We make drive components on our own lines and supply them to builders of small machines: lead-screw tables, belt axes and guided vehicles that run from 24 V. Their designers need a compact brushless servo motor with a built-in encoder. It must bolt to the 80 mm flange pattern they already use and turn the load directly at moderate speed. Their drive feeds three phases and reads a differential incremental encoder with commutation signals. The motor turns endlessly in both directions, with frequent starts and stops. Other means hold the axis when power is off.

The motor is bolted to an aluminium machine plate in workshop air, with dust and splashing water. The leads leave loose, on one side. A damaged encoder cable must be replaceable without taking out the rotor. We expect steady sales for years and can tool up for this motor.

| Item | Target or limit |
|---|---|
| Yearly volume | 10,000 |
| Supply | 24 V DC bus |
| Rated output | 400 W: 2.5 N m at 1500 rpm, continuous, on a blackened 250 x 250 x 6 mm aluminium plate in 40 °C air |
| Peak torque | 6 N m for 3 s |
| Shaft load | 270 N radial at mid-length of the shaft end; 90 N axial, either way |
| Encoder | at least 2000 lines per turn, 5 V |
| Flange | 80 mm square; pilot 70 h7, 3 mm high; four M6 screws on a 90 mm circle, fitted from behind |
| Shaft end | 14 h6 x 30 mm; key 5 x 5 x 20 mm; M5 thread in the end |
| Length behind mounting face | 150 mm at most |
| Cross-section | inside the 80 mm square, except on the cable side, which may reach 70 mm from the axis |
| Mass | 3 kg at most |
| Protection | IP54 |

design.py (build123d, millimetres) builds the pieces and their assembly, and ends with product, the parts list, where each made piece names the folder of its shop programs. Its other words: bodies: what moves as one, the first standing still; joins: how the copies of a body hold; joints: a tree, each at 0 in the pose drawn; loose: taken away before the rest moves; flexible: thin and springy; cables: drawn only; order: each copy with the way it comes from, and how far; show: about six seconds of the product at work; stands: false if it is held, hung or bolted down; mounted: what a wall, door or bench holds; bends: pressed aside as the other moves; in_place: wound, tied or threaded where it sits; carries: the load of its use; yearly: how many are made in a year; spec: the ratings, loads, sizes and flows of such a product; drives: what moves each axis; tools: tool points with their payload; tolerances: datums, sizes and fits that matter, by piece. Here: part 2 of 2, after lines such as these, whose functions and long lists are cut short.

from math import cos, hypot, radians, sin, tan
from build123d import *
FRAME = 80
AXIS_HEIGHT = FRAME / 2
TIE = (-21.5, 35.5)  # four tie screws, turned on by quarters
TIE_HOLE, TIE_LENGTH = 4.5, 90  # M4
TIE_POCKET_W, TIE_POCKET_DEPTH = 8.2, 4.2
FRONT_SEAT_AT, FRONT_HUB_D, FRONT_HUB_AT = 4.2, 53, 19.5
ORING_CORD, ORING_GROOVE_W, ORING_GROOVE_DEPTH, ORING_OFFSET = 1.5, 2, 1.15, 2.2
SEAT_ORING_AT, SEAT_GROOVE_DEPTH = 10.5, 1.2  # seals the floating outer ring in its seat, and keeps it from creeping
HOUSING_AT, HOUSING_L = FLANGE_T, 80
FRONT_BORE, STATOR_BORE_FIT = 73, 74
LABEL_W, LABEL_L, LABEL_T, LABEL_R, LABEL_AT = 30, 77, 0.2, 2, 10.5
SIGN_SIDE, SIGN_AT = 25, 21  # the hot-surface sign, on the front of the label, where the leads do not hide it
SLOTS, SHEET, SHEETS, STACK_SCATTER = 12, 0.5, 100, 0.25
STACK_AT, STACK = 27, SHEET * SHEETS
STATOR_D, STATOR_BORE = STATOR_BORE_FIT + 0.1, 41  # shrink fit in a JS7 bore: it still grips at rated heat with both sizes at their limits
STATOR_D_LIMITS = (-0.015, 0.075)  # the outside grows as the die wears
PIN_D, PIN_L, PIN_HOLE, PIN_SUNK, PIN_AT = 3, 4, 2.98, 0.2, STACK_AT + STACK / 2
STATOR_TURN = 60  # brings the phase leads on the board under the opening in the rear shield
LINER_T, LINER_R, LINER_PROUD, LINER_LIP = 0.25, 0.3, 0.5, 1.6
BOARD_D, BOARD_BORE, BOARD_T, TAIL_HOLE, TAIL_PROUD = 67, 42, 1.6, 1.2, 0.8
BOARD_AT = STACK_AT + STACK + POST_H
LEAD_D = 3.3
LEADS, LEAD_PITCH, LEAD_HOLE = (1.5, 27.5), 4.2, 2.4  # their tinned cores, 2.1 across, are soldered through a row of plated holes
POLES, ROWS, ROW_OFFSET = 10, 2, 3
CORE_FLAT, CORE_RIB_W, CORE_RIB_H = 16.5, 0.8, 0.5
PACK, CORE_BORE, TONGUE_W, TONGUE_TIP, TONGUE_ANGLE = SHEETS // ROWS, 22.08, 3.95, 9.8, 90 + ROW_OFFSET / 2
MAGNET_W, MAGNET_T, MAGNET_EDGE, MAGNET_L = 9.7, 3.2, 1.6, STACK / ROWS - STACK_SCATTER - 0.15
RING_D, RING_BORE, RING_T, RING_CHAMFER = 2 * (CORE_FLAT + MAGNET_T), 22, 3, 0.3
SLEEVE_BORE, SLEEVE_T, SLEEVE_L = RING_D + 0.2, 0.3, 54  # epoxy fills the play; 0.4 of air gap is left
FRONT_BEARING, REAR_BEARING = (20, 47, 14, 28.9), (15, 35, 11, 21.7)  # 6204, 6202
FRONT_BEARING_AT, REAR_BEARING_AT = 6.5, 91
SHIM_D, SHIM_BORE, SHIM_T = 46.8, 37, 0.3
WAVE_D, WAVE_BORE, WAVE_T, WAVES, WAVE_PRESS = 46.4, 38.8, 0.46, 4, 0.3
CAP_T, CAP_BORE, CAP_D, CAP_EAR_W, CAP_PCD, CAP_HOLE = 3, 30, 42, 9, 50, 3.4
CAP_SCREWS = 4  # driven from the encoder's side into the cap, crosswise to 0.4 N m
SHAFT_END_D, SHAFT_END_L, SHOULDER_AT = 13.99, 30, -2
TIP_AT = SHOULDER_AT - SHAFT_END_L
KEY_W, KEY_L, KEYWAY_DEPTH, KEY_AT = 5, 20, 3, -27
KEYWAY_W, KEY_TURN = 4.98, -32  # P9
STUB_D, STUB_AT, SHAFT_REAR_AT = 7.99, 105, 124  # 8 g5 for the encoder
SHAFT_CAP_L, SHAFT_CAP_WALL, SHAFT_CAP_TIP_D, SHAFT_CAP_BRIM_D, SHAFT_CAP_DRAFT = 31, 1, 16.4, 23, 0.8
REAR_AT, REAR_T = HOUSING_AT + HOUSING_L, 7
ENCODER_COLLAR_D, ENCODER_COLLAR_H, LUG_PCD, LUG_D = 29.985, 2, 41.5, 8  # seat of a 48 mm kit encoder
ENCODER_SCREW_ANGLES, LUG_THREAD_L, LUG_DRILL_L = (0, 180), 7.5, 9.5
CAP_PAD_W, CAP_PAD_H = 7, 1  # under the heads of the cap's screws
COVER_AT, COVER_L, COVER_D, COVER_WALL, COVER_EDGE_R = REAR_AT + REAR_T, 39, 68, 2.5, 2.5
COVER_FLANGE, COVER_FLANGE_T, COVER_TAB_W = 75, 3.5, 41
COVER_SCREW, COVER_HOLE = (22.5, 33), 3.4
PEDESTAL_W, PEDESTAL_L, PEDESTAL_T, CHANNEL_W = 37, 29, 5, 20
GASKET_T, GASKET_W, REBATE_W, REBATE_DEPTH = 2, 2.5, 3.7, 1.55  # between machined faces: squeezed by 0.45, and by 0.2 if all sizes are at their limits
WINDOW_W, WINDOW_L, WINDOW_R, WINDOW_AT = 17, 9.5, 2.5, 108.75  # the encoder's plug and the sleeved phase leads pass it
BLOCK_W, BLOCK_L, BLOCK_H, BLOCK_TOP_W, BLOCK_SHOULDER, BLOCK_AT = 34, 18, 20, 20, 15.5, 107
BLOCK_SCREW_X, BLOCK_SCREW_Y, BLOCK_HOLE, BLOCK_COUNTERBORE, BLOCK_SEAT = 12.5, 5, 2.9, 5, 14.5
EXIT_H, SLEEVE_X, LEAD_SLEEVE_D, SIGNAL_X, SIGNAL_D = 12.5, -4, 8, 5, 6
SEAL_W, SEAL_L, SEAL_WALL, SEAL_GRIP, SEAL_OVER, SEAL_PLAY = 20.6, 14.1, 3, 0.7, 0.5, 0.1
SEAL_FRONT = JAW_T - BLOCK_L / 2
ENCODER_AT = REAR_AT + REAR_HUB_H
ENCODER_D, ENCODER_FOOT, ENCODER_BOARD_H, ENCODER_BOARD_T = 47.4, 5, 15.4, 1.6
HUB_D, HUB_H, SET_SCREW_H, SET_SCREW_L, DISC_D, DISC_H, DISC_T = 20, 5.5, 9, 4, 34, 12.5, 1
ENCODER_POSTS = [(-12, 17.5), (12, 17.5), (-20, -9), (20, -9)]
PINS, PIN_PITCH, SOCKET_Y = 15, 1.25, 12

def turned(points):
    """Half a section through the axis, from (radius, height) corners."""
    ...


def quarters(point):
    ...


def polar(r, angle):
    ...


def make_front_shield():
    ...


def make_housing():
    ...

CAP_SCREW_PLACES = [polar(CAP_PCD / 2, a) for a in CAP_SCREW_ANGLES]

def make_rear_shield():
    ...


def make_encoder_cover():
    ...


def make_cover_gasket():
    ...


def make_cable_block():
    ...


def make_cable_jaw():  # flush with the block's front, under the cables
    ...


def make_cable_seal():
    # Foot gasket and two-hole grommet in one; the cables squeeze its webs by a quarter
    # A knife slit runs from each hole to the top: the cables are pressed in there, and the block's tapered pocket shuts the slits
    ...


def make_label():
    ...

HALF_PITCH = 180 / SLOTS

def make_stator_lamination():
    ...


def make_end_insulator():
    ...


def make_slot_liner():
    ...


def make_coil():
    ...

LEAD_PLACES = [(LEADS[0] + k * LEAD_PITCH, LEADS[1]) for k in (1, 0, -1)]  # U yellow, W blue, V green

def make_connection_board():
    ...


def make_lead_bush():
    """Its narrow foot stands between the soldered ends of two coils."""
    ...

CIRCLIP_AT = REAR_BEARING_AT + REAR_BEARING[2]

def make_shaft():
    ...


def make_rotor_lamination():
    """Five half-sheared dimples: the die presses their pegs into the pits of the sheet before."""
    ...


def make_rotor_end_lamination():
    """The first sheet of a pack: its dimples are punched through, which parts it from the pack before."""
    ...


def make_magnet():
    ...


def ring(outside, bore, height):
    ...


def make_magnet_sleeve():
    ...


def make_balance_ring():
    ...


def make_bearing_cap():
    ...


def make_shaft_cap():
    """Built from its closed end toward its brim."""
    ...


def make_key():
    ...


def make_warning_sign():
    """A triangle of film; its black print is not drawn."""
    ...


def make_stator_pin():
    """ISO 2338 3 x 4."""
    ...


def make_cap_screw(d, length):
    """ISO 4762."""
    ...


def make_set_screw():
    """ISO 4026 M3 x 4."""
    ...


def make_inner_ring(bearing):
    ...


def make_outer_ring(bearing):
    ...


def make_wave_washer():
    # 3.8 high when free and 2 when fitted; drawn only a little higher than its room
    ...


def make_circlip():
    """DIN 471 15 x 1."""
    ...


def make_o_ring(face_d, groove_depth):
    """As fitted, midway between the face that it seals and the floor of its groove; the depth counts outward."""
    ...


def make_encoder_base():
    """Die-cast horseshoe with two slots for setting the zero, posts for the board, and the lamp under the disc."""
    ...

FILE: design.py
def make_encoder_board():
    """Detector below; two line drivers, four screws and the keyed socket above."""
    with BuildPart() as board:
        with BuildSketch():
            Circle(ENCODER_D / 2)
            Rectangle(ENCODER_D, ENCODER_D - 4, mode=Mode.INTERSECT)
            Circle(5.5, mode=Mode.SUBTRACT)
            with PolarLocations(LUG_PCD / 2 + 1, 2):
                RectangleRounded(10, 12, 3, mode=Mode.SUBTRACT)
        extrude(amount=ENCODER_BOARD_T)
        with Locations((0, DISC_D / 2 - 2.5, 0)):
            Box(7, 5, 1.4, align=(Align.CENTER, Align.CENTER, Align.MAX))
        with Locations((0, 0, ENCODER_BOARD_T)):
            with GridLocations(22, 0, 2, 1):
                Box(4, 10, 1.6, align=(Align.CENTER, Align.CENTER, Align.MIN))
            with Locations(*ENCODER_POSTS):
                Cylinder(1.7, 1.5, align=(Align.CENTER, Align.CENTER, Align.MIN))
            with Locations((0, SOCKET_Y)):
                Box(PINS * PIN_PITCH + 2.5, 5, 4, align=(Align.CENTER, Align.CENTER, Align.MIN))
        extrude(Pos(0, SOCKET_Y + 2.5, ENCODER_BOARD_T + 2) * plug_section(), 4, mode=Mode.SUBTRACT)
    return board.part


def plug_section():
    with BuildSketch(Plane.XZ) as section:
        Rectangle(PINS * PIN_PITCH + 0.9, 2.4)
        with Locations((-7, 1.2), (4, 1.2)):
            Rectangle(1, 0.8)
    return section.sketch


def make_encoder_plug():
    with BuildPart() as plug:
        extrude(plug_section(), 4)
        Box(PINS * PIN_PITCH + 2, 2, 3.4, align=(Align.CENTER, Align.MIN, Align.CENTER))
    return plug.part


SET_SCREW_ANGLES = (-45 - KEY_TURN, -135 - KEY_TURN)


def make_encoder_hub():
    nose = ENCODER_BOARD_H + ENCODER_BOARD_T
    with BuildPart() as hub:
        revolve(turned([(4, HUB_H), (HUB_D / 2, HUB_H), (HUB_D / 2, DISC_H), (5, DISC_H), (5, nose), (4, nose)]), Axis.Z)
        for angle in SET_SCREW_ANGLES:
            with BuildSketch(Plane((0, 0, SET_SCREW_H), z_dir=(*polar(1, angle), 0))):
                Circle(3 / 2)
            extrude(amount=HUB_D, mode=Mode.SUBTRACT)
    return hub.part


def make_code_disc():
    return ring(DISC_D, 10, DISC_T)


# ======================================================================= places
MOTOR = Location(Plane((0, 0, AXIS_HEIGHT), x_dir=(-1, 0, 0), z_dir=(0, 1, 0)))
STATOR = MOTOR * Rot(0, 0, STATOR_TURN)
ROTOR = MOTOR * Rot(0, 0, KEY_TURN)
BLOCK = Pos(0, BLOCK_AT, FRAME)
FLIP = Rot(180, 0, 0)
SLOT_ANGLES = [2 * HALF_PITCH * k for k in range(SLOTS)]
PLUG_AT = ENCODER_AT + ENCODER_BOARD_H + ENCODER_BOARD_T + 2
PLUG_Y = SOCKET_Y + 2.5
# The rotor's packs and magnet rows: each pack from its outer face inward
PACKS = [ROTOR * Pos(0, 0, STACK_AT) * Rot(0, 0, -ROW_OFFSET / 2), ROTOR * Pos(0, 0, STACK_AT + STACK) * Rot(0, 0, ROW_OFFSET / 2) * Rot(0, 180, 0)]
POLE_PLACES = [(row, 360 / POLES * k + (row - 0.5) * ROW_OFFSET) for row in range(ROWS) for k in range(POLES)]
NORTH_POLES, SOUTH_POLES = POLE_PLACES[0::2], POLE_PLACES[1::2]


def on_core(row, angle):
    return ROTOR * Rot(0, 0, angle) * Pos(CORE_FLAT, 0, STACK_AT + row * (STACK - MAGNET_L))


# The leads outside, from the end of the sleeve, or from the block, round the coil in which they are shipped
COILED = {
    "yellow": [(-2, 77, 92.5), (2, 69, 92), (11, 61, 92), (22, 51, 91.5), (29, 37.5, 91), (42, 21, 70), (57, 8, 41), (70, 22, 16), (70, 54, 7), (61, 88, 21), (45, 103, 52),
               (36, 92, 79), (45, 66, 85), (65, 38, 71), (83, 25, 47), (93, 33, 25), (95, 57, 15), (84, 84, 24), (69, 97, 48), (55, 91, 72), (48, 76, 84), (54, 57, 78)],
    "blue": [(-0.5, 77, 89), (3.5, 68.5, 88), (13.5, 57.5, 87), (25.5, 46.5, 86), (31, 34, 84), (45, 27, 63), (60, 15, 36), (73, 29, 14), (73, 61, 6), (63, 91, 21), (49, 103, 54),
             (40, 89, 83), (43, 57, 89), (56, 25, 71), (71, 10, 43), (82, 21, 20), (84, 51, 15), (79, 81, 29), (66, 91, 52), (54, 82, 73), (52, 69, 87), (59, 50, 78)],
    "green": [(1.5, 77.5, 92.5), (6, 72.5, 91), (14.5, 67.5, 88), (28.5, 64, 85), (38.5, 57, 85), (48, 34, 74), (61, 16, 48), (71, 21, 25), (73, 51, 14), (64, 84, 25), (51, 98, 57),
              (42, 84, 88), (41, 53, 98), (49, 21, 81), (59, 2, 49), (71, 11, 17), (79, 45, 4), (79, 83, 15), (69, 98, 38), (58, 92, 62), (57, 83, 75), (59, 61, 66)],
    "black": [(6.5, 88, 92.5), (12.5, 76, 93), (21.5, 63, 93.5), (30, 50, 93), (35.5, 34.5, 91), (47, 21, 72), (62, 9, 43), (76, 23, 18), (78, 57, 9), (70, 90, 22), (57, 101, 54),
              (47, 85, 85), (46, 54, 93), (56, 25, 78), (74, 13, 49), (88, 25, 21), (88, 52, 11), (75, 80, 23), (59, 95, 47), (50, 88, 69), (53, 59, 74), (66, 28, 63), (80, 17, 47), (86, 29, 29)],
}
TWIST_TIE = [(37, 49, 102), (30, 44, 98), (24, 40, 92), (25, 42, 84), (36, 53, 76), (49, 67, 70), (59, 75, 74), (55, 69, 88), (48, 61, 97), (40, 52, 101), (34, 39, 97),
             (28, 33, 90), (29, 38, 82), (39, 53, 75), (50, 69, 69), (60, 77, 76), (55, 66, 88), (49, 55, 97), (42, 46, 100), (33, 43, 100)]


def flowing(points, first=None):
    """Points of a cable, each with the direction in which it runs there."""
    points = [Vector(p) for p in points]
    legs = [(b - a).normalized() for a, b in zip(points, points[1:])]
    ways = [Vector(first) if first else legs[0], *[(a + b).normalized() for a, b in zip(legs, legs[1:])], legs[-1]]
    return [["frame", list(p), list(w)] for p, w in zip(points, ways)]


FORWARD, BACK, UP = [0, -1, 0], [0, 1, 0], [0, 0, 1]
EXIT_Z, FRONT_AT, BEND_AT, BEND_R = FRAME + EXIT_H, BLOCK_AT - BLOCK_L / 2, BLOCK_AT + SEAL_FRONT + 0.3, 10.2
SWEEP_R = 12.5  # from the bush up to the seal's foot, so that the leads bear on rubber and curve away from the window's wall
JACKET_END_AT = BLOCK_AT + SEAL_FRONT + SEAL_WALL + 1.5
IN_SLEEVE = {"yellow": (-1.7, 1), "blue": (0, -1.95), "green": (1.7, 1)}


def phase_lead(colour, place):
    """From its pad on the board back through the bush, up through the window, round in the block and out through the sleeve."""
    x, z = -place[0], AXIS_HEIGHT + place[1]
    out_x, out_z = SLEEVE_X + IN_SLEEVE[colour][0], EXIT_Z + IN_SLEEVE[colour][1]
    inside = [([x, BOARD_AT + BOARD_T, z], BACK), ([x, BEND_AT + BEND_R - SWEEP_R, z], BACK), ([x, BEND_AT + BEND_R, z + SWEEP_R], UP),
              ([(2 * x + out_x) / 3, BEND_AT + BEND_R, out_z - BEND_R], UP), ([out_x, BEND_AT, out_z], FORWARD)]
    return [["frame", p, way] for p, way in inside] + flowing([(out_x, FRONT_AT - 3, out_z), *COILED[colour]], FORWARD)


def jacket_end(x):
    """A jacket ends behind the seal, already on the bend, and runs through seal and clamp."""
    return [["frame", [x, JACKET_END_AT, EXIT_Z - 0.5], [0, -1, 0.25]], ["frame", [x, BEND_AT, EXIT_Z], FORWARD]]


def signal_pair(k):
    """One of the seven twisted pairs, from the encoder's plug over the encoder's rim, past the phase leads and up into the jacket."""
    x = (k - 3) * 2 * PIN_PITCH
    dx, dz = polar(1.6, 60 * k + 150) if k < 6 else (0, 0)
    lane_x, lane_y = WINDOW_W / 2 - 0.8 - 1.4 * (k < 4), WINDOW_AT + 2 - 1.4 * (k % 4)
    return [["frame", [x, PLUG_AT, AXIS_HEIGHT + PLUG_Y + 2], UP], ["frame", [(x + lane_x) / 2, PLUG_AT - 2.5, AXIS_HEIGHT + ENCODER_D / 2 + 1], [(lane_x - x) / 8, -1, 0.7]],
            ["frame", [lane_x, lane_y + 5, FRAME - 12 + (lane_y - WINDOW_AT) / 2], [0, -1, 0.6]],
            ["frame", [lane_x, lane_y, FRAME - PEDESTAL_T], UP], ["frame", [lane_x, lane_y, FRAME + GASKET_T], UP], ["frame", [SIGNAL_X + dx, BEND_AT + 1, EXIT_Z + dz], FORWARD]]


if __name__ == "__main__":
    stator_lamination, rotor_lamination, magnet = make_stator_lamination(), make_rotor_lamination(), make_magnet()
    insulator, liner, coil, balance_ring = make_end_insulator(), make_slot_liner(), make_coil(), make_balance_ring()
    tie_screw, short_screw, encoder_screw, block_screw = make_cap_screw(4, TIE_LENGTH), make_cap_screw(3, 8), make_cap_screw(3, 10), make_cap_screw(2.5, 20)
    washer, set_screw, end_lamination = ring(7, 3.2, 0.5), make_set_screw(), make_rotor_end_lamination()
    assembly = Compound(children=[
        MOTOR * make_front_shield(),  # Front shield-1
        MOTOR * Pos(0, 0, HOUSING_AT) * make_housing(),  # Housing-1
        MOTOR * Pos(0, 0, REAR_AT) * make_rear_shield(),  # Rear shield-1
        MOTOR * Pos(0, 0, COVER_AT) * make_encoder_cover(),  # Encoder cover-1
        MOTOR * Pos(0, 0, COVER_AT) * make_cover_gasket(),  # Cover gasket-1
        BLOCK * make_cable_block(),  # Cable block-1
        BLOCK * make_cable_jaw(),  # Cable jaw-1
        BLOCK * make_cable_seal(),  # Cable seal-1
        Pos(0, LABEL_AT + LABEL_L / 2, FRAME) * make_label(),  # Label-1
        Pos(0, SIGN_AT, FRAME + LABEL_T) * make_warning_sign(),  # Warning sign-1
        *[STATOR * Pos(0, 0, STACK_AT + k * SHEET) * stator_lamination for k in range(SHEETS)],  # Stator lamination
        STATOR * Pos(0, 0, STACK_AT) * FLIP * insulator,  # End insulator-1
        STATOR * Pos(0, 0, STACK_AT + STACK) * insulator,  # End insulator-2
        *[STATOR * Pos(0, 0, STACK_AT - LINER_PROUD) * Rot(0, 0, a + HALF_PITCH) * liner for a in SLOT_ANGLES],  # Slot liner
        *[STATOR * Pos(0, 0, STACK_AT) * Rot(0, 0, a) * coil for a in SLOT_ANGLES],  # Coil
        STATOR * Pos(0, 0, BOARD_AT) * make_connection_board(),  # Connection board-1
        MOTOR * Pos(*LEADS, BOARD_AT + BOARD_T) * make_lead_bush(),  # Lead bush-1
        Pos(0, PIN_AT, FRAME - PIN_SUNK - PIN_L) * make_stator_pin(),  # Stator pin-1
        ROTOR * make_shaft(),  # Shaft-1
        ROTOR * Pos(0, SHAFT_END_D / 2 - KEYWAY_DEPTH, KEY_AT + KEY_L / 2) * Rot(-90, 0, 0) * make_key(),  # Key-1
        ROTOR * Pos(0, 0, TIP_AT - SHAFT_CAP_WALL) * make_shaft_cap(),  # Shaft cap-1
        *[pack * Pos(0, 0, k * SHEET) * rotor_lamination for pack in PACKS for k in range(PACK - 1)],  # Rotor lamination
        *[pack * Pos(0, 0, (PACK - 1) * SHEET) * end_lamination for pack in PACKS],  # Rotor end lamination
        *[on_core(*pole) * magnet for pole in NORTH_POLES],  # North magnet
        *[on_core(*pole) * magnet for pole in SOUTH_POLES],  # South magnet
        *[ROTOR * Pos(0, 0, z) * balance_ring for z in (STACK_AT - RING_T, STACK_AT + STACK)],  # Balance ring
        ROTOR * Pos(0, 0, STACK_AT + (STACK - SLEEVE_L) / 2) * make_magnet_sleeve(),  # Magnet sleeve-1
        ROTOR * Pos(0, 0, FRONT_BEARING_AT) * make_inner_ring(FRONT_BEARING),  # Front bearing inner ring-1
        MOTOR * Pos(0, 0, FRONT_BEARING_AT) * make_outer_ring(FRONT_BEARING),  # Front bearing outer ring-1
        ROTOR * Pos(0, 0, REAR_BEARING_AT) * make_inner_ring(REAR_BEARING),  # Rear bearing inner ring-1
        MOTOR * Pos(0, 0, REAR_BEARING_AT) * make_outer_ring(REAR_BEARING),  # Rear bearing outer ring-1
        MOTOR * Pos(0, 0, FRONT_SEAT_AT - WAVE_PRESS) * Rot(0, 0, 180 / WAVES) * make_wave_washer(),  # Wave washer-1
        MOTOR * Pos(0, 0, FRONT_BEARING_AT - SHIM_T) * ring(SHIM_D, SHIM_BORE, SHIM_T),  # Shim-1
        MOTOR * Pos(0, 0, REAR_BEARING_AT - CAP_T) * make_bearing_cap(),  # Bearing cap-1
        ROTOR * Pos(0, 0, CIRCLIP_AT) * make_circlip(),  # Circlip-1
        MOTOR * Pos(0, 0, HOUSING_AT + ORING_OFFSET) * make_o_ring(FRONT_BORE, -ORING_GROOVE_DEPTH),  # Front O-ring-1
        MOTOR * Pos(0, 0, SEAT_ORING_AT) * make_o_ring(FRONT_BEARING[1], SEAT_GROOVE_DEPTH),  # Bearing O-ring-1
        MOTOR * Pos(0, 0, REAR_AT - ORING_OFFSET) * make_o_ring(STATOR_BORE_FIT, -ORING_GROOVE_DEPTH),  # Rear O-ring-1
        MOTOR * Pos(0, 0, ENCODER_AT) * make_encoder_base(),  # Encoder base-1
        MOTOR * Pos(0, 0, ENCODER_AT + ENCODER_BOARD_H) * make_encoder_board(),  # Encoder board-1
        ROTOR * Pos(0, 0, ENCODER_AT) * make_encoder_hub(),  # Encoder hub-1
        ROTOR * Pos(0, 0, ENCODER_AT + DISC_H) * make_code_disc(),  # Code disc-1
        MOTOR * Pos(0, PLUG_Y, PLUG_AT) * make_encoder_plug(),  # Encoder plug-1
        *[MOTOR * Pos(*p, TIE_POCKET_DEPTH) * FLIP * tie_screw for p in quarters(TIE)],  # Tie screw
        *[MOTOR * Pos(*p, COVER_AT + CAP_PAD_H) * short_screw for p in CAP_SCREW_PLACES],  # Cap screw
        *[MOTOR * Pos(*p, COVER_AT + COVER_FLANGE_T) * short_screw for p in quarters(COVER_SCREW)],  # Cover screw
        *[MOTOR * Pos(*polar(LUG_PCD / 2, a), ENCODER_AT + ENCODER_FOOT) * washer for a in ENCODER_SCREW_ANGLES],  # Encoder washer
        *[MOTOR * Pos(*polar(LUG_PCD / 2, a), ENCODER_AT + ENCODER_FOOT + 0.5) * encoder_screw for a in ENCODER_SCREW_ANGLES],  # Encoder screw
        *[ROTOR * Rot(0, 0, a) * Pos(STUB_D / 2 + SET_SCREW_L, 0, ENCODER_AT + SET_SCREW_H) * Rot(0, 90, 0) * set_screw for a in SET_SCREW_ANGLES],  # Set screw
        *[BLOCK * Pos(i * BLOCK_SCREW_X, j * BLOCK_SCREW_Y, BLOCK_SEAT) * block_screw for i in (-1, 1) for j in (-1, 1)],  # Block screw
    ])


def copies(name, count):
    return [f"{name}-{k + 1}" for k in range(count)]


def made(name, material, finish, **more):
    return {name: {"folder": name.lower().replace(" ", "_"), "material": material, "finish": finish, **more}}


def outward(angle):
    """Away from the axis, at an angle on the rotor."""
    return list((ROTOR * Pos(*polar(1, angle))).position - ROTOR.position)


def tapped(d, pitch, start, end):
    return {"male": False, "d": d, "pitch": pitch, "from": list(start), "to": list(end)}


ENCODER = "optical kit encoder 48 mm, 2500 lines, ABZ and UVW for 10 poles, line drivers, 5 V 120 mA, to 100 C"
MAGNET = f"NdFeB magnet N45SH, loaf {MAGNET_W:g} x {MAGNET_T:g} x {MAGNET_L:g}, nickel-plated, magnetised through its thickness"
STATOR_SHEETS, COILS, LINERS = copies("Stator lamination", SHEETS), copies("Coil", SLOTS), copies("Slot liner", SLOTS)
# The sheets of each pack, in the order in which the die stacks them
PACK_SHEETS = [[end, *copies("Rotor lamination", ROWS * (PACK - 1))[row * (PACK - 1):(row + 1) * (PACK - 1)][::-1]] for row, end in enumerate(copies("Rotor end lamination", ROWS))]
ROTOR_SHEETS = [sheet for pack in PACK_SHEETS for sheet in pack]
MAGNETS = dict(zip(copies("North magnet", len(NORTH_POLES)) + copies("South magnet", len(SOUTH_POLES)), NORTH_POLES + SOUTH_POLES))

product = {
    "name": "80 mm BLDC servo motor with encoder, 24 V 400 W",
    "yearly": 10000,
    "pieces": {
        # Painted as cast; turning then leaves the face of the flange and the rim of the pilot bright as well as the bores
        **made("Front shield", "aluminium A380", "black paint", inside="aluminium"),
        **made("Housing", "aluminium 6063-T6", "black anodised"),
        **made("Rear shield", "aluminium A380", "black paint"),
        **made("Encoder cover", "aluminium A380", "black paint"),
        **made("Cover gasket", "rubber NBR", "black rubber"),
        **made("Cable block", "PA6-GF30 V0", "black plastic"),
        **made("Cable jaw", "PA6-GF30 V0", "black plastic"),
        **made("Cable seal", "rubber NBR", "black rubber"),
        **made("Label", "PET", "white plastic"),
        **made("Stator lamination", "electrical steel M400-50A", "steel"),
        **made("End insulator", "PBT-GF30 V0", "#e6dfc8 plastic"),
        **made("Slot liner", "PET", "#efe6b8 plastic", flexible=True),  # polyester film between resin-treated fleeces, class F
        **made("Coil", "copper", "copper", flexible=True),
        **made("Connection board", "FR4", "green plastic"),
        **made("Lead bush", "silicone", "black rubber"),
        **made("Shaft", "steel C45", "steel"),
        **made("Shaft cap", "LDPE", "#c9b838 plastic", flexible=True),
        **made("Rotor lamination", "electrical steel M400-50A", "steel"),
        **made("Rotor end lamination", "electrical steel M400-50A", "steel"),
        **made("Balance ring", "aluminium 6061-T6", "aluminium"),  # drilled as each rotor needs
        **made("Magnet sleeve", "stainless steel 304", "stainless steel"),
        **made("Bearing cap", "steel DC01", "zinc steel"),
        "Key": {"bought": "parallel key DIN 6885 A 5x5x20", "material": "steel C45", "finish": "steel"},
        "Stator pin": {"bought": "ISO2338 3x4"},
        "Warning sign": {"bought": "warning sign ISO 7010 W017, hot surface, 25 mm, self-adhesive polyester film", "material": "PET", "finish": "yellow plastic"},
        "North magnet": {"bought": f"{MAGNET}, north on the dome (marked)", "finish": "nickel", "grams": 4.8},
        "South magnet": {"bought": f"{MAGNET}, south on the dome", "finish": "nickel", "grams": 4.8},
        # Both bearings are the greased 2RS kind; their balls and seals are not drawn
        "Front bearing inner ring": {"bought": "BEARING 6204"},
        "Front bearing outer ring": {"bought": "BEARING 6204"},
        "Rear bearing inner ring": {"bought": "BEARING 6202"},
        "Rear bearing outer ring": {"bought": "BEARING 6202"},
        "Wave washer": {"bought": "wave spring washer 38.8 x 46.4 x 0.46 for a 47 mm bearing seat, 4 waves, free height 3.8, 130 N at 2, stainless", "material": "stainless spring steel 301", "finish": "stainless steel", "flexible": True},
        "Shim": {"bought": "shim ring DIN 988 37x47x0.3, stainless", "material": "stainless spring steel 301", "finish": "stainless steel"},
        "Circlip": {"bought": "circlip DIN 471 15x1", "material": "spring steel", "finish": "blackened steel", "flexible": True},
        "Front O-ring": {"bought": "ORING 70x1.5"},
        "Bearing O-ring": {"bought": "ORING 47x1.5"},
        "Rear O-ring": {"bought": "ORING 71x1.5"},
        "Encoder base": {"bought": ENCODER, "material": "aluminium A380", "finish": "aluminium", "grams": 30},
        "Encoder board": {"bought": ENCODER, "finish": "green plastic", "grams": 12},
        "Encoder hub": {"bought": ENCODER, "material": "aluminium 6061-T6", "finish": "aluminium", "grams": 6,
                        "threads": [tapped(3, 0.5, (*polar(HUB_D / 2, a), SET_SCREW_H), (*polar(4, a), SET_SCREW_H)) for a in SET_SCREW_ANGLES]},
        "Code disc": {"bought": ENCODER, "material": "glass", "finish": "clear", "grams": 2},
        "Encoder plug": {"bought": "keyed crimp plug, 15 ways, 1.25 mm pitch, 1 A", "finish": "white plastic", "grams": 1},
        # All screws are set with medium thread locker, which is not listed under joins
        "Tie screw": {"bought": "ISO4762 M4x90", "finish": "stainless steel"},
        "Cap screw": {"bought": "ISO4762 M3x8", "finish": "blackened steel"},
        "Cover screw": {"bought": "ISO4762 M3x8", "finish": "blackened steel"},
        "Encoder washer": {"bought": "ISO7089 M3"},
        "Encoder screw": {"bought": "ISO4762 M3x10", "finish": "stainless steel"},
        "Set screw": {"bought": "ISO4026 M3x4"},
        "Block screw": {"bought": "ISO4762 M2.5x20", "finish": "blackened steel"},
    },
    "bodies": {
        "frame": ["Housing-1"],
        "rotor": ["Shaft-1", "Key-1", *ROTOR_SHEETS, *MAGNETS, *copies("Balance ring", 2), "Magnet sleeve-1", "Front bearing inner ring-1",
                  "Rear bearing inner ring-1", "Circlip-1", "Encoder hub-1", "Code disc-1", *copies("Set screw", 2)],
        "shaft cap": ["Shaft cap-1"],
    },
    "joins": [
        *[[a, b, "weld"] for a, b in zip(STATOR_SHEETS, STATOR_SHEETS[1:])],
        *[[sheet, "Housing-1", "press"] for sheet in STATOR_SHEETS],
        ["Stator pin-1", "Housing-1", "press"],
        # The coils are wound tight, and the impregnating varnish bonds them to insulators, liners and teeth
        *[[coil, insulator, "glue"] for coil in COILS for insulator in copies("End insulator", 2)],
        *[[coil, "Connection board-1", "solder"] for coil in COILS],
        *[[a, b, "press"] for pack in PACK_SHEETS for a, b in zip(pack, pack[1:])],  # by their dimples, in the die
        *[[sheet, "Shaft-1", "glue"] for sheet in ROTOR_SHEETS],  # retaining compound
        *[[balance, "Shaft-1", "press"] for balance in copies("Balance ring", 2)],
        # Each magnet is bonded with epoxy along its whole flat of the core, to the ring at its end and to the sleeve; it also clings to the core
        *[[magnet, PACK_SHEETS[row][PACK // 2], "magnet"] for magnet, (row, _) in MAGNETS.items()],
        *[[magnet, f"Balance ring-{row + 1}", "glue"] for magnet, (row, _) in MAGNETS.items()],
        *[["Magnet sleeve-1", balance, "glue"] for balance in copies("Balance ring", 2)],
        ["Front bearing inner ring-1", "Shaft-1", "press"],
        ["Rear bearing inner ring-1", "Shaft-1", "press"],
        ["Circlip-1", "Shaft-1", "snap"],
        ["Key-1", "Shaft-1", "press"],
        # The plug is held by its contacts and friction lock
        ["Encoder plug-1", "Encoder board-1", "press"],
        ["Label-1", "Housing-1", "glue"],
        ["Warning sign-1", "Label-1", "glue"],
    ],
    "joints": [
        {"name": "shaft", "type": "hinge", "on": "frame", "moves": "rotor", "at": [0, 0, AXIS_HEIGHT], "axis": FORWARD},
        {"name": "shipping cap", "type": "slide", "on": "rotor", "moves": "shaft cap", "at": [0, TIP_AT, AXIS_HEIGHT], "axis": FORWARD, "range": [0, 60], "loose": True},
    ],
    "bends": [["Shaft cap-1", "Shaft-1"]],  # the shaft stretches the cap by 2 % all round, rather than bending it aside
    "drives": [{"joint": "shaft", "by": ["Coil-1", "North magnet-1"], "rated": 2.5, "peak": 6, "speed": 9000, "brake": False}],  # all twelve coils and twenty magnets
    "tools": [{"on": "Shaft-1", "at": [0, KEY_AT + KEY_L / 2, AXIS_HEIGHT], "payload_kg": 27}],
    # Rails, both from the machine's servo drive, whose stop contactor cuts the 24 V bus:
    #   24 V three-phase, 22 A rated and 57 A peak (0.114 N m/A when warm): leads U yellow, V green, W blue (2.5 mm2, silicone, 180 C),
    #     soldered into the connection board (SAC305), and from there to the twelve coils in delta
    #   5 V, 120 mA: one pair of the screened encoder cable to the encoder's plug; six pairs carry A, B, Z, U, V, W and their complements back to the drive
    # There is no brake, fan or thermistor: the drive's I2t limit guards the winding. The sleeve is glue-lined, and so shuts the gaps between its leads.
    "cables": [
        *[{"d": LEAD_D, "finish": f"{shade} rubber", "through": phase_lead(colour, place)}
          for colour, shade, place in zip(IN_SLEEVE, ("#d2b234", "#3f54a0", "#1c9480"), LEAD_PLACES)],
        {"d": LEAD_SLEEVE_D, "finish": "black rubber", "through": [*jacket_end(SLEEVE_X), ["frame", [SLEEVE_X, FRONT_AT - 3, EXIT_Z], FORWARD], ["frame", [-1, 79, 91.5], [0.35, -1, -0.06]]]},
        {"d": SIGNAL_D, "finish": "black rubber", "through": [*jacket_end(SIGNAL_X), *flowing([(SIGNAL_X, FRONT_AT - 1, EXIT_Z), *COILED["black"]], FORWARD)]},
        *[{"d": 1.5, "finish": f"{colour} plastic", "through": signal_pair(k)} for k, colour in enumerate(("red", "grey", "green", "yellow", "brown", "blue", "orange"))],
        {"d": 1.2, "finish": "black plastic", "through": flowing(TWIST_TIE)},
    ],
    "order": [
        # The phase leads are pushed through their bush and soldered into the board, and their ends are cropped to 0.5 under it
        {"group": "board", "steps": [
            {"put": ["Connection board-1"]},
            {"put": ["Lead bush-1"], "from": BACK, "travel": 10}]},
        {"group": "stator", "steps": [
            {"put": STATOR_SHEETS[:1]},
            *[{"put": [sheet], "from": BACK, "travel": 10} for sheet in STATOR_SHEETS[1:]],
            {"put": LINERS, "from": BACK, "travel": 60},
            {"put": ["End insulator-1"], "from": FORWARD, "travel": 10},
            {"put": ["End insulator-2"], "from": BACK, "travel": 10},
            *[{"put": [coil], "in_place": "wound"} for coil in COILS],
            {"put": ["@board"], "from": BACK, "travel": 10}]},
        # The packs leave the die like this
        *[{"group": name, "steps": [{"put": pack[:1]}, *[{"put": [sheet], "from": way, "travel": 10} for sheet in pack[1:]]]}
          for name, pack, way in zip(("front pack", "rear pack"), PACK_SHEETS, (FORWARD, BACK))],
        {"group": "rear end", "steps": [
            {"put": ["Rear shield-1"]},
            {"put": ["Rear O-ring-1"], "from": FORWARD, "travel": 10}]},

        # The rear bearing is pressed on at the bench, by its inner ring; the shield slides over it
        {"group": "rotor", "steps": [
            {"put": ["Shaft-1"]},
            *[{"put": [piece], "from": BACK, "travel": 105} for piece in ("Balance ring-1", "@front pack", "@rear pack", "Balance ring-2")],
            *[{"put": [magnet], "from": outward(angle), "travel": 12} for magnet, (_, angle) in MAGNETS.items()],
            {"put": ["Magnet sleeve-1"], "from": BACK, "travel": 105},
            {"put": ["Bearing cap-1"], "from": BACK, "travel": 40},
            {"put": ["Rear bearing inner ring-1", "Rear bearing outer ring-1"], "from": BACK, "travel": 40},
            {"put": ["Circlip-1"], "from": BACK, "travel": 30},
            {"put": ["@rear end"], "from": BACK, "travel": 45},
            {"put": copies("Cap screw", CAP_SCREWS), "from": BACK, "travel": 40}]},
        {"group": "front end", "steps": [
            {"put": ["Front shield-1"]},
            {"put": ["Wave washer-1"], "from": BACK, "travel": 20},
            {"put": ["Shim-1"], "from": BACK, "travel": 20},
            {"put": ["Bearing O-ring-1"], "from": BACK, "travel": 15},
            {"put": ["Front O-ring-1"], "from": BACK, "travel": 15}]},
        {"group": "housed stator", "steps": [
            {"put": ["Housing-1"]},
            {"put": ["Stator pin-1"], "from": UP, "travel": 10},
            {"put": ["@stator"], "from": BACK, "travel": 75}]},
        # The rotor stands tip up in the press, on a tube anvil of 14 x 8.2 that passes the rear shield's hole and bears on the shaft's shoulder behind the circlip
        {"put": ["@rotor"]},
        # The housing comes down on guides; the shaft's tip leads the magnets by 59, and meets the upper centre in the stator's bore before they pull.
        # The phase leads go ahead through the rear shield's opening, and their bush follows them
        {"put": ["@housed stator"], "from": FORWARD, "travel": 140},
        # The front bearing is warmed and pushed home by its inner ring: the force runs down the shaft into the anvil, past the rear bearing's balls
        {"put": ["Front bearing inner ring-1", "Front bearing outer ring-1"], "from": FORWARD, "travel": 60},
        {"put": ["@front end"], "from": FORWARD, "travel": 60},
        {"put": copies("Tie screw", 4), "from": FORWARD, "travel": 100},
        # The gasket passes over the free ends of the phase leads and onto the bush; their sleeve follows, and is shrunk on
        {"put": ["Cover gasket-1"], "from": BACK, "travel": 35},
        {"put": ["Encoder base-1", "Encoder board-1", "Encoder hub-1", "Code disc-1"], "from": BACK, "travel": 30},
        {"put": copies("Encoder washer", 2), "from": BACK, "travel": 25},
        {"put": copies("Encoder screw", 2), "from": BACK, "travel": 30},
        *[{"put": [screw], "from": outward(a), "travel": 25} for screw, a in zip(copies("Set screw", 2), SET_SCREW_ANGLES)],
        # The encoder's plug goes in through the seal's foot and the cover's window, then the sleeved phase leads come out that way, and the cover is closed
        {"put": ["Encoder plug-1"], "from": UP, "travel": 15},
        {"put": ["Encoder cover-1"], "from": BACK, "travel": 45},
        {"put": copies("Cover screw", 4), "from": BACK, "travel": 50},
        # The jackets are laid into the seal's slits and on the jaw, and the block comes down over them
        {"put": ["Cable seal-1"], "from": UP, "travel": 10},
        {"put": ["Cable jaw-1"], "from": UP, "travel": 20},
        {"put": ["Cable block-1"], "from": UP, "travel": 25},
        {"put": copies("Block screw", 4), "from": UP, "travel": 30},
        {"put": ["Key-1"], "from": outward(90), "travel": 10},
        {"put": ["Shaft cap-1"], "from": FORWARD, "travel": 35},
        {"put": ["Label-1"], "from": UP, "travel": 10},
        {"put": ["Warning sign-1"], "from": UP, "travel": 10},
    ],
    "show": [
        {"move": {"shipping cap": 60}, "seconds": 1},
        {"move": {"shaft": 90}, "seconds": 0.6},
        {"move": {"shaft": 180}, "seconds": 0.6},
        {"move": {"shaft": 1260}, "seconds": 2, "steady": True},
        {"move": {"shaft": 0}, "seconds": 2},
    ],
    "carries": [{"on": ["Shaft-1"], "newtons": 270}, {"on": ["Shaft-1"], "newtons": 90, "way": BACK}],
    "tolerances": {
        "Housing": {"features": [{"at": [STATOR_BORE_FIT / 2, 0, PIN_AT - HOUSING_AT], "size": "JS7"}]},
        "Stator lamination": {"features": [{"at": [STATOR_D / 2, 0, SHEET / 2], "size": list(STATOR_D_LIMITS)}]},
    },
    "stands": False,
    "mounted": ["Front shield-1"],
    # The front bearing's seal and the O-ring round its outer ring shut the shaft hole; the stainless spring lies outside them, in a drained chamber.
    "spec": {"size": [None, None, FRAME + BLOCK_H], "grams": 2400, "volts": 24, "watts": 400, "ip": 54, "mates": [["Front shield-1", "PCD 90"]],
             "loads": [{"joint": "shaft", "newton_metres": 6}]},
}
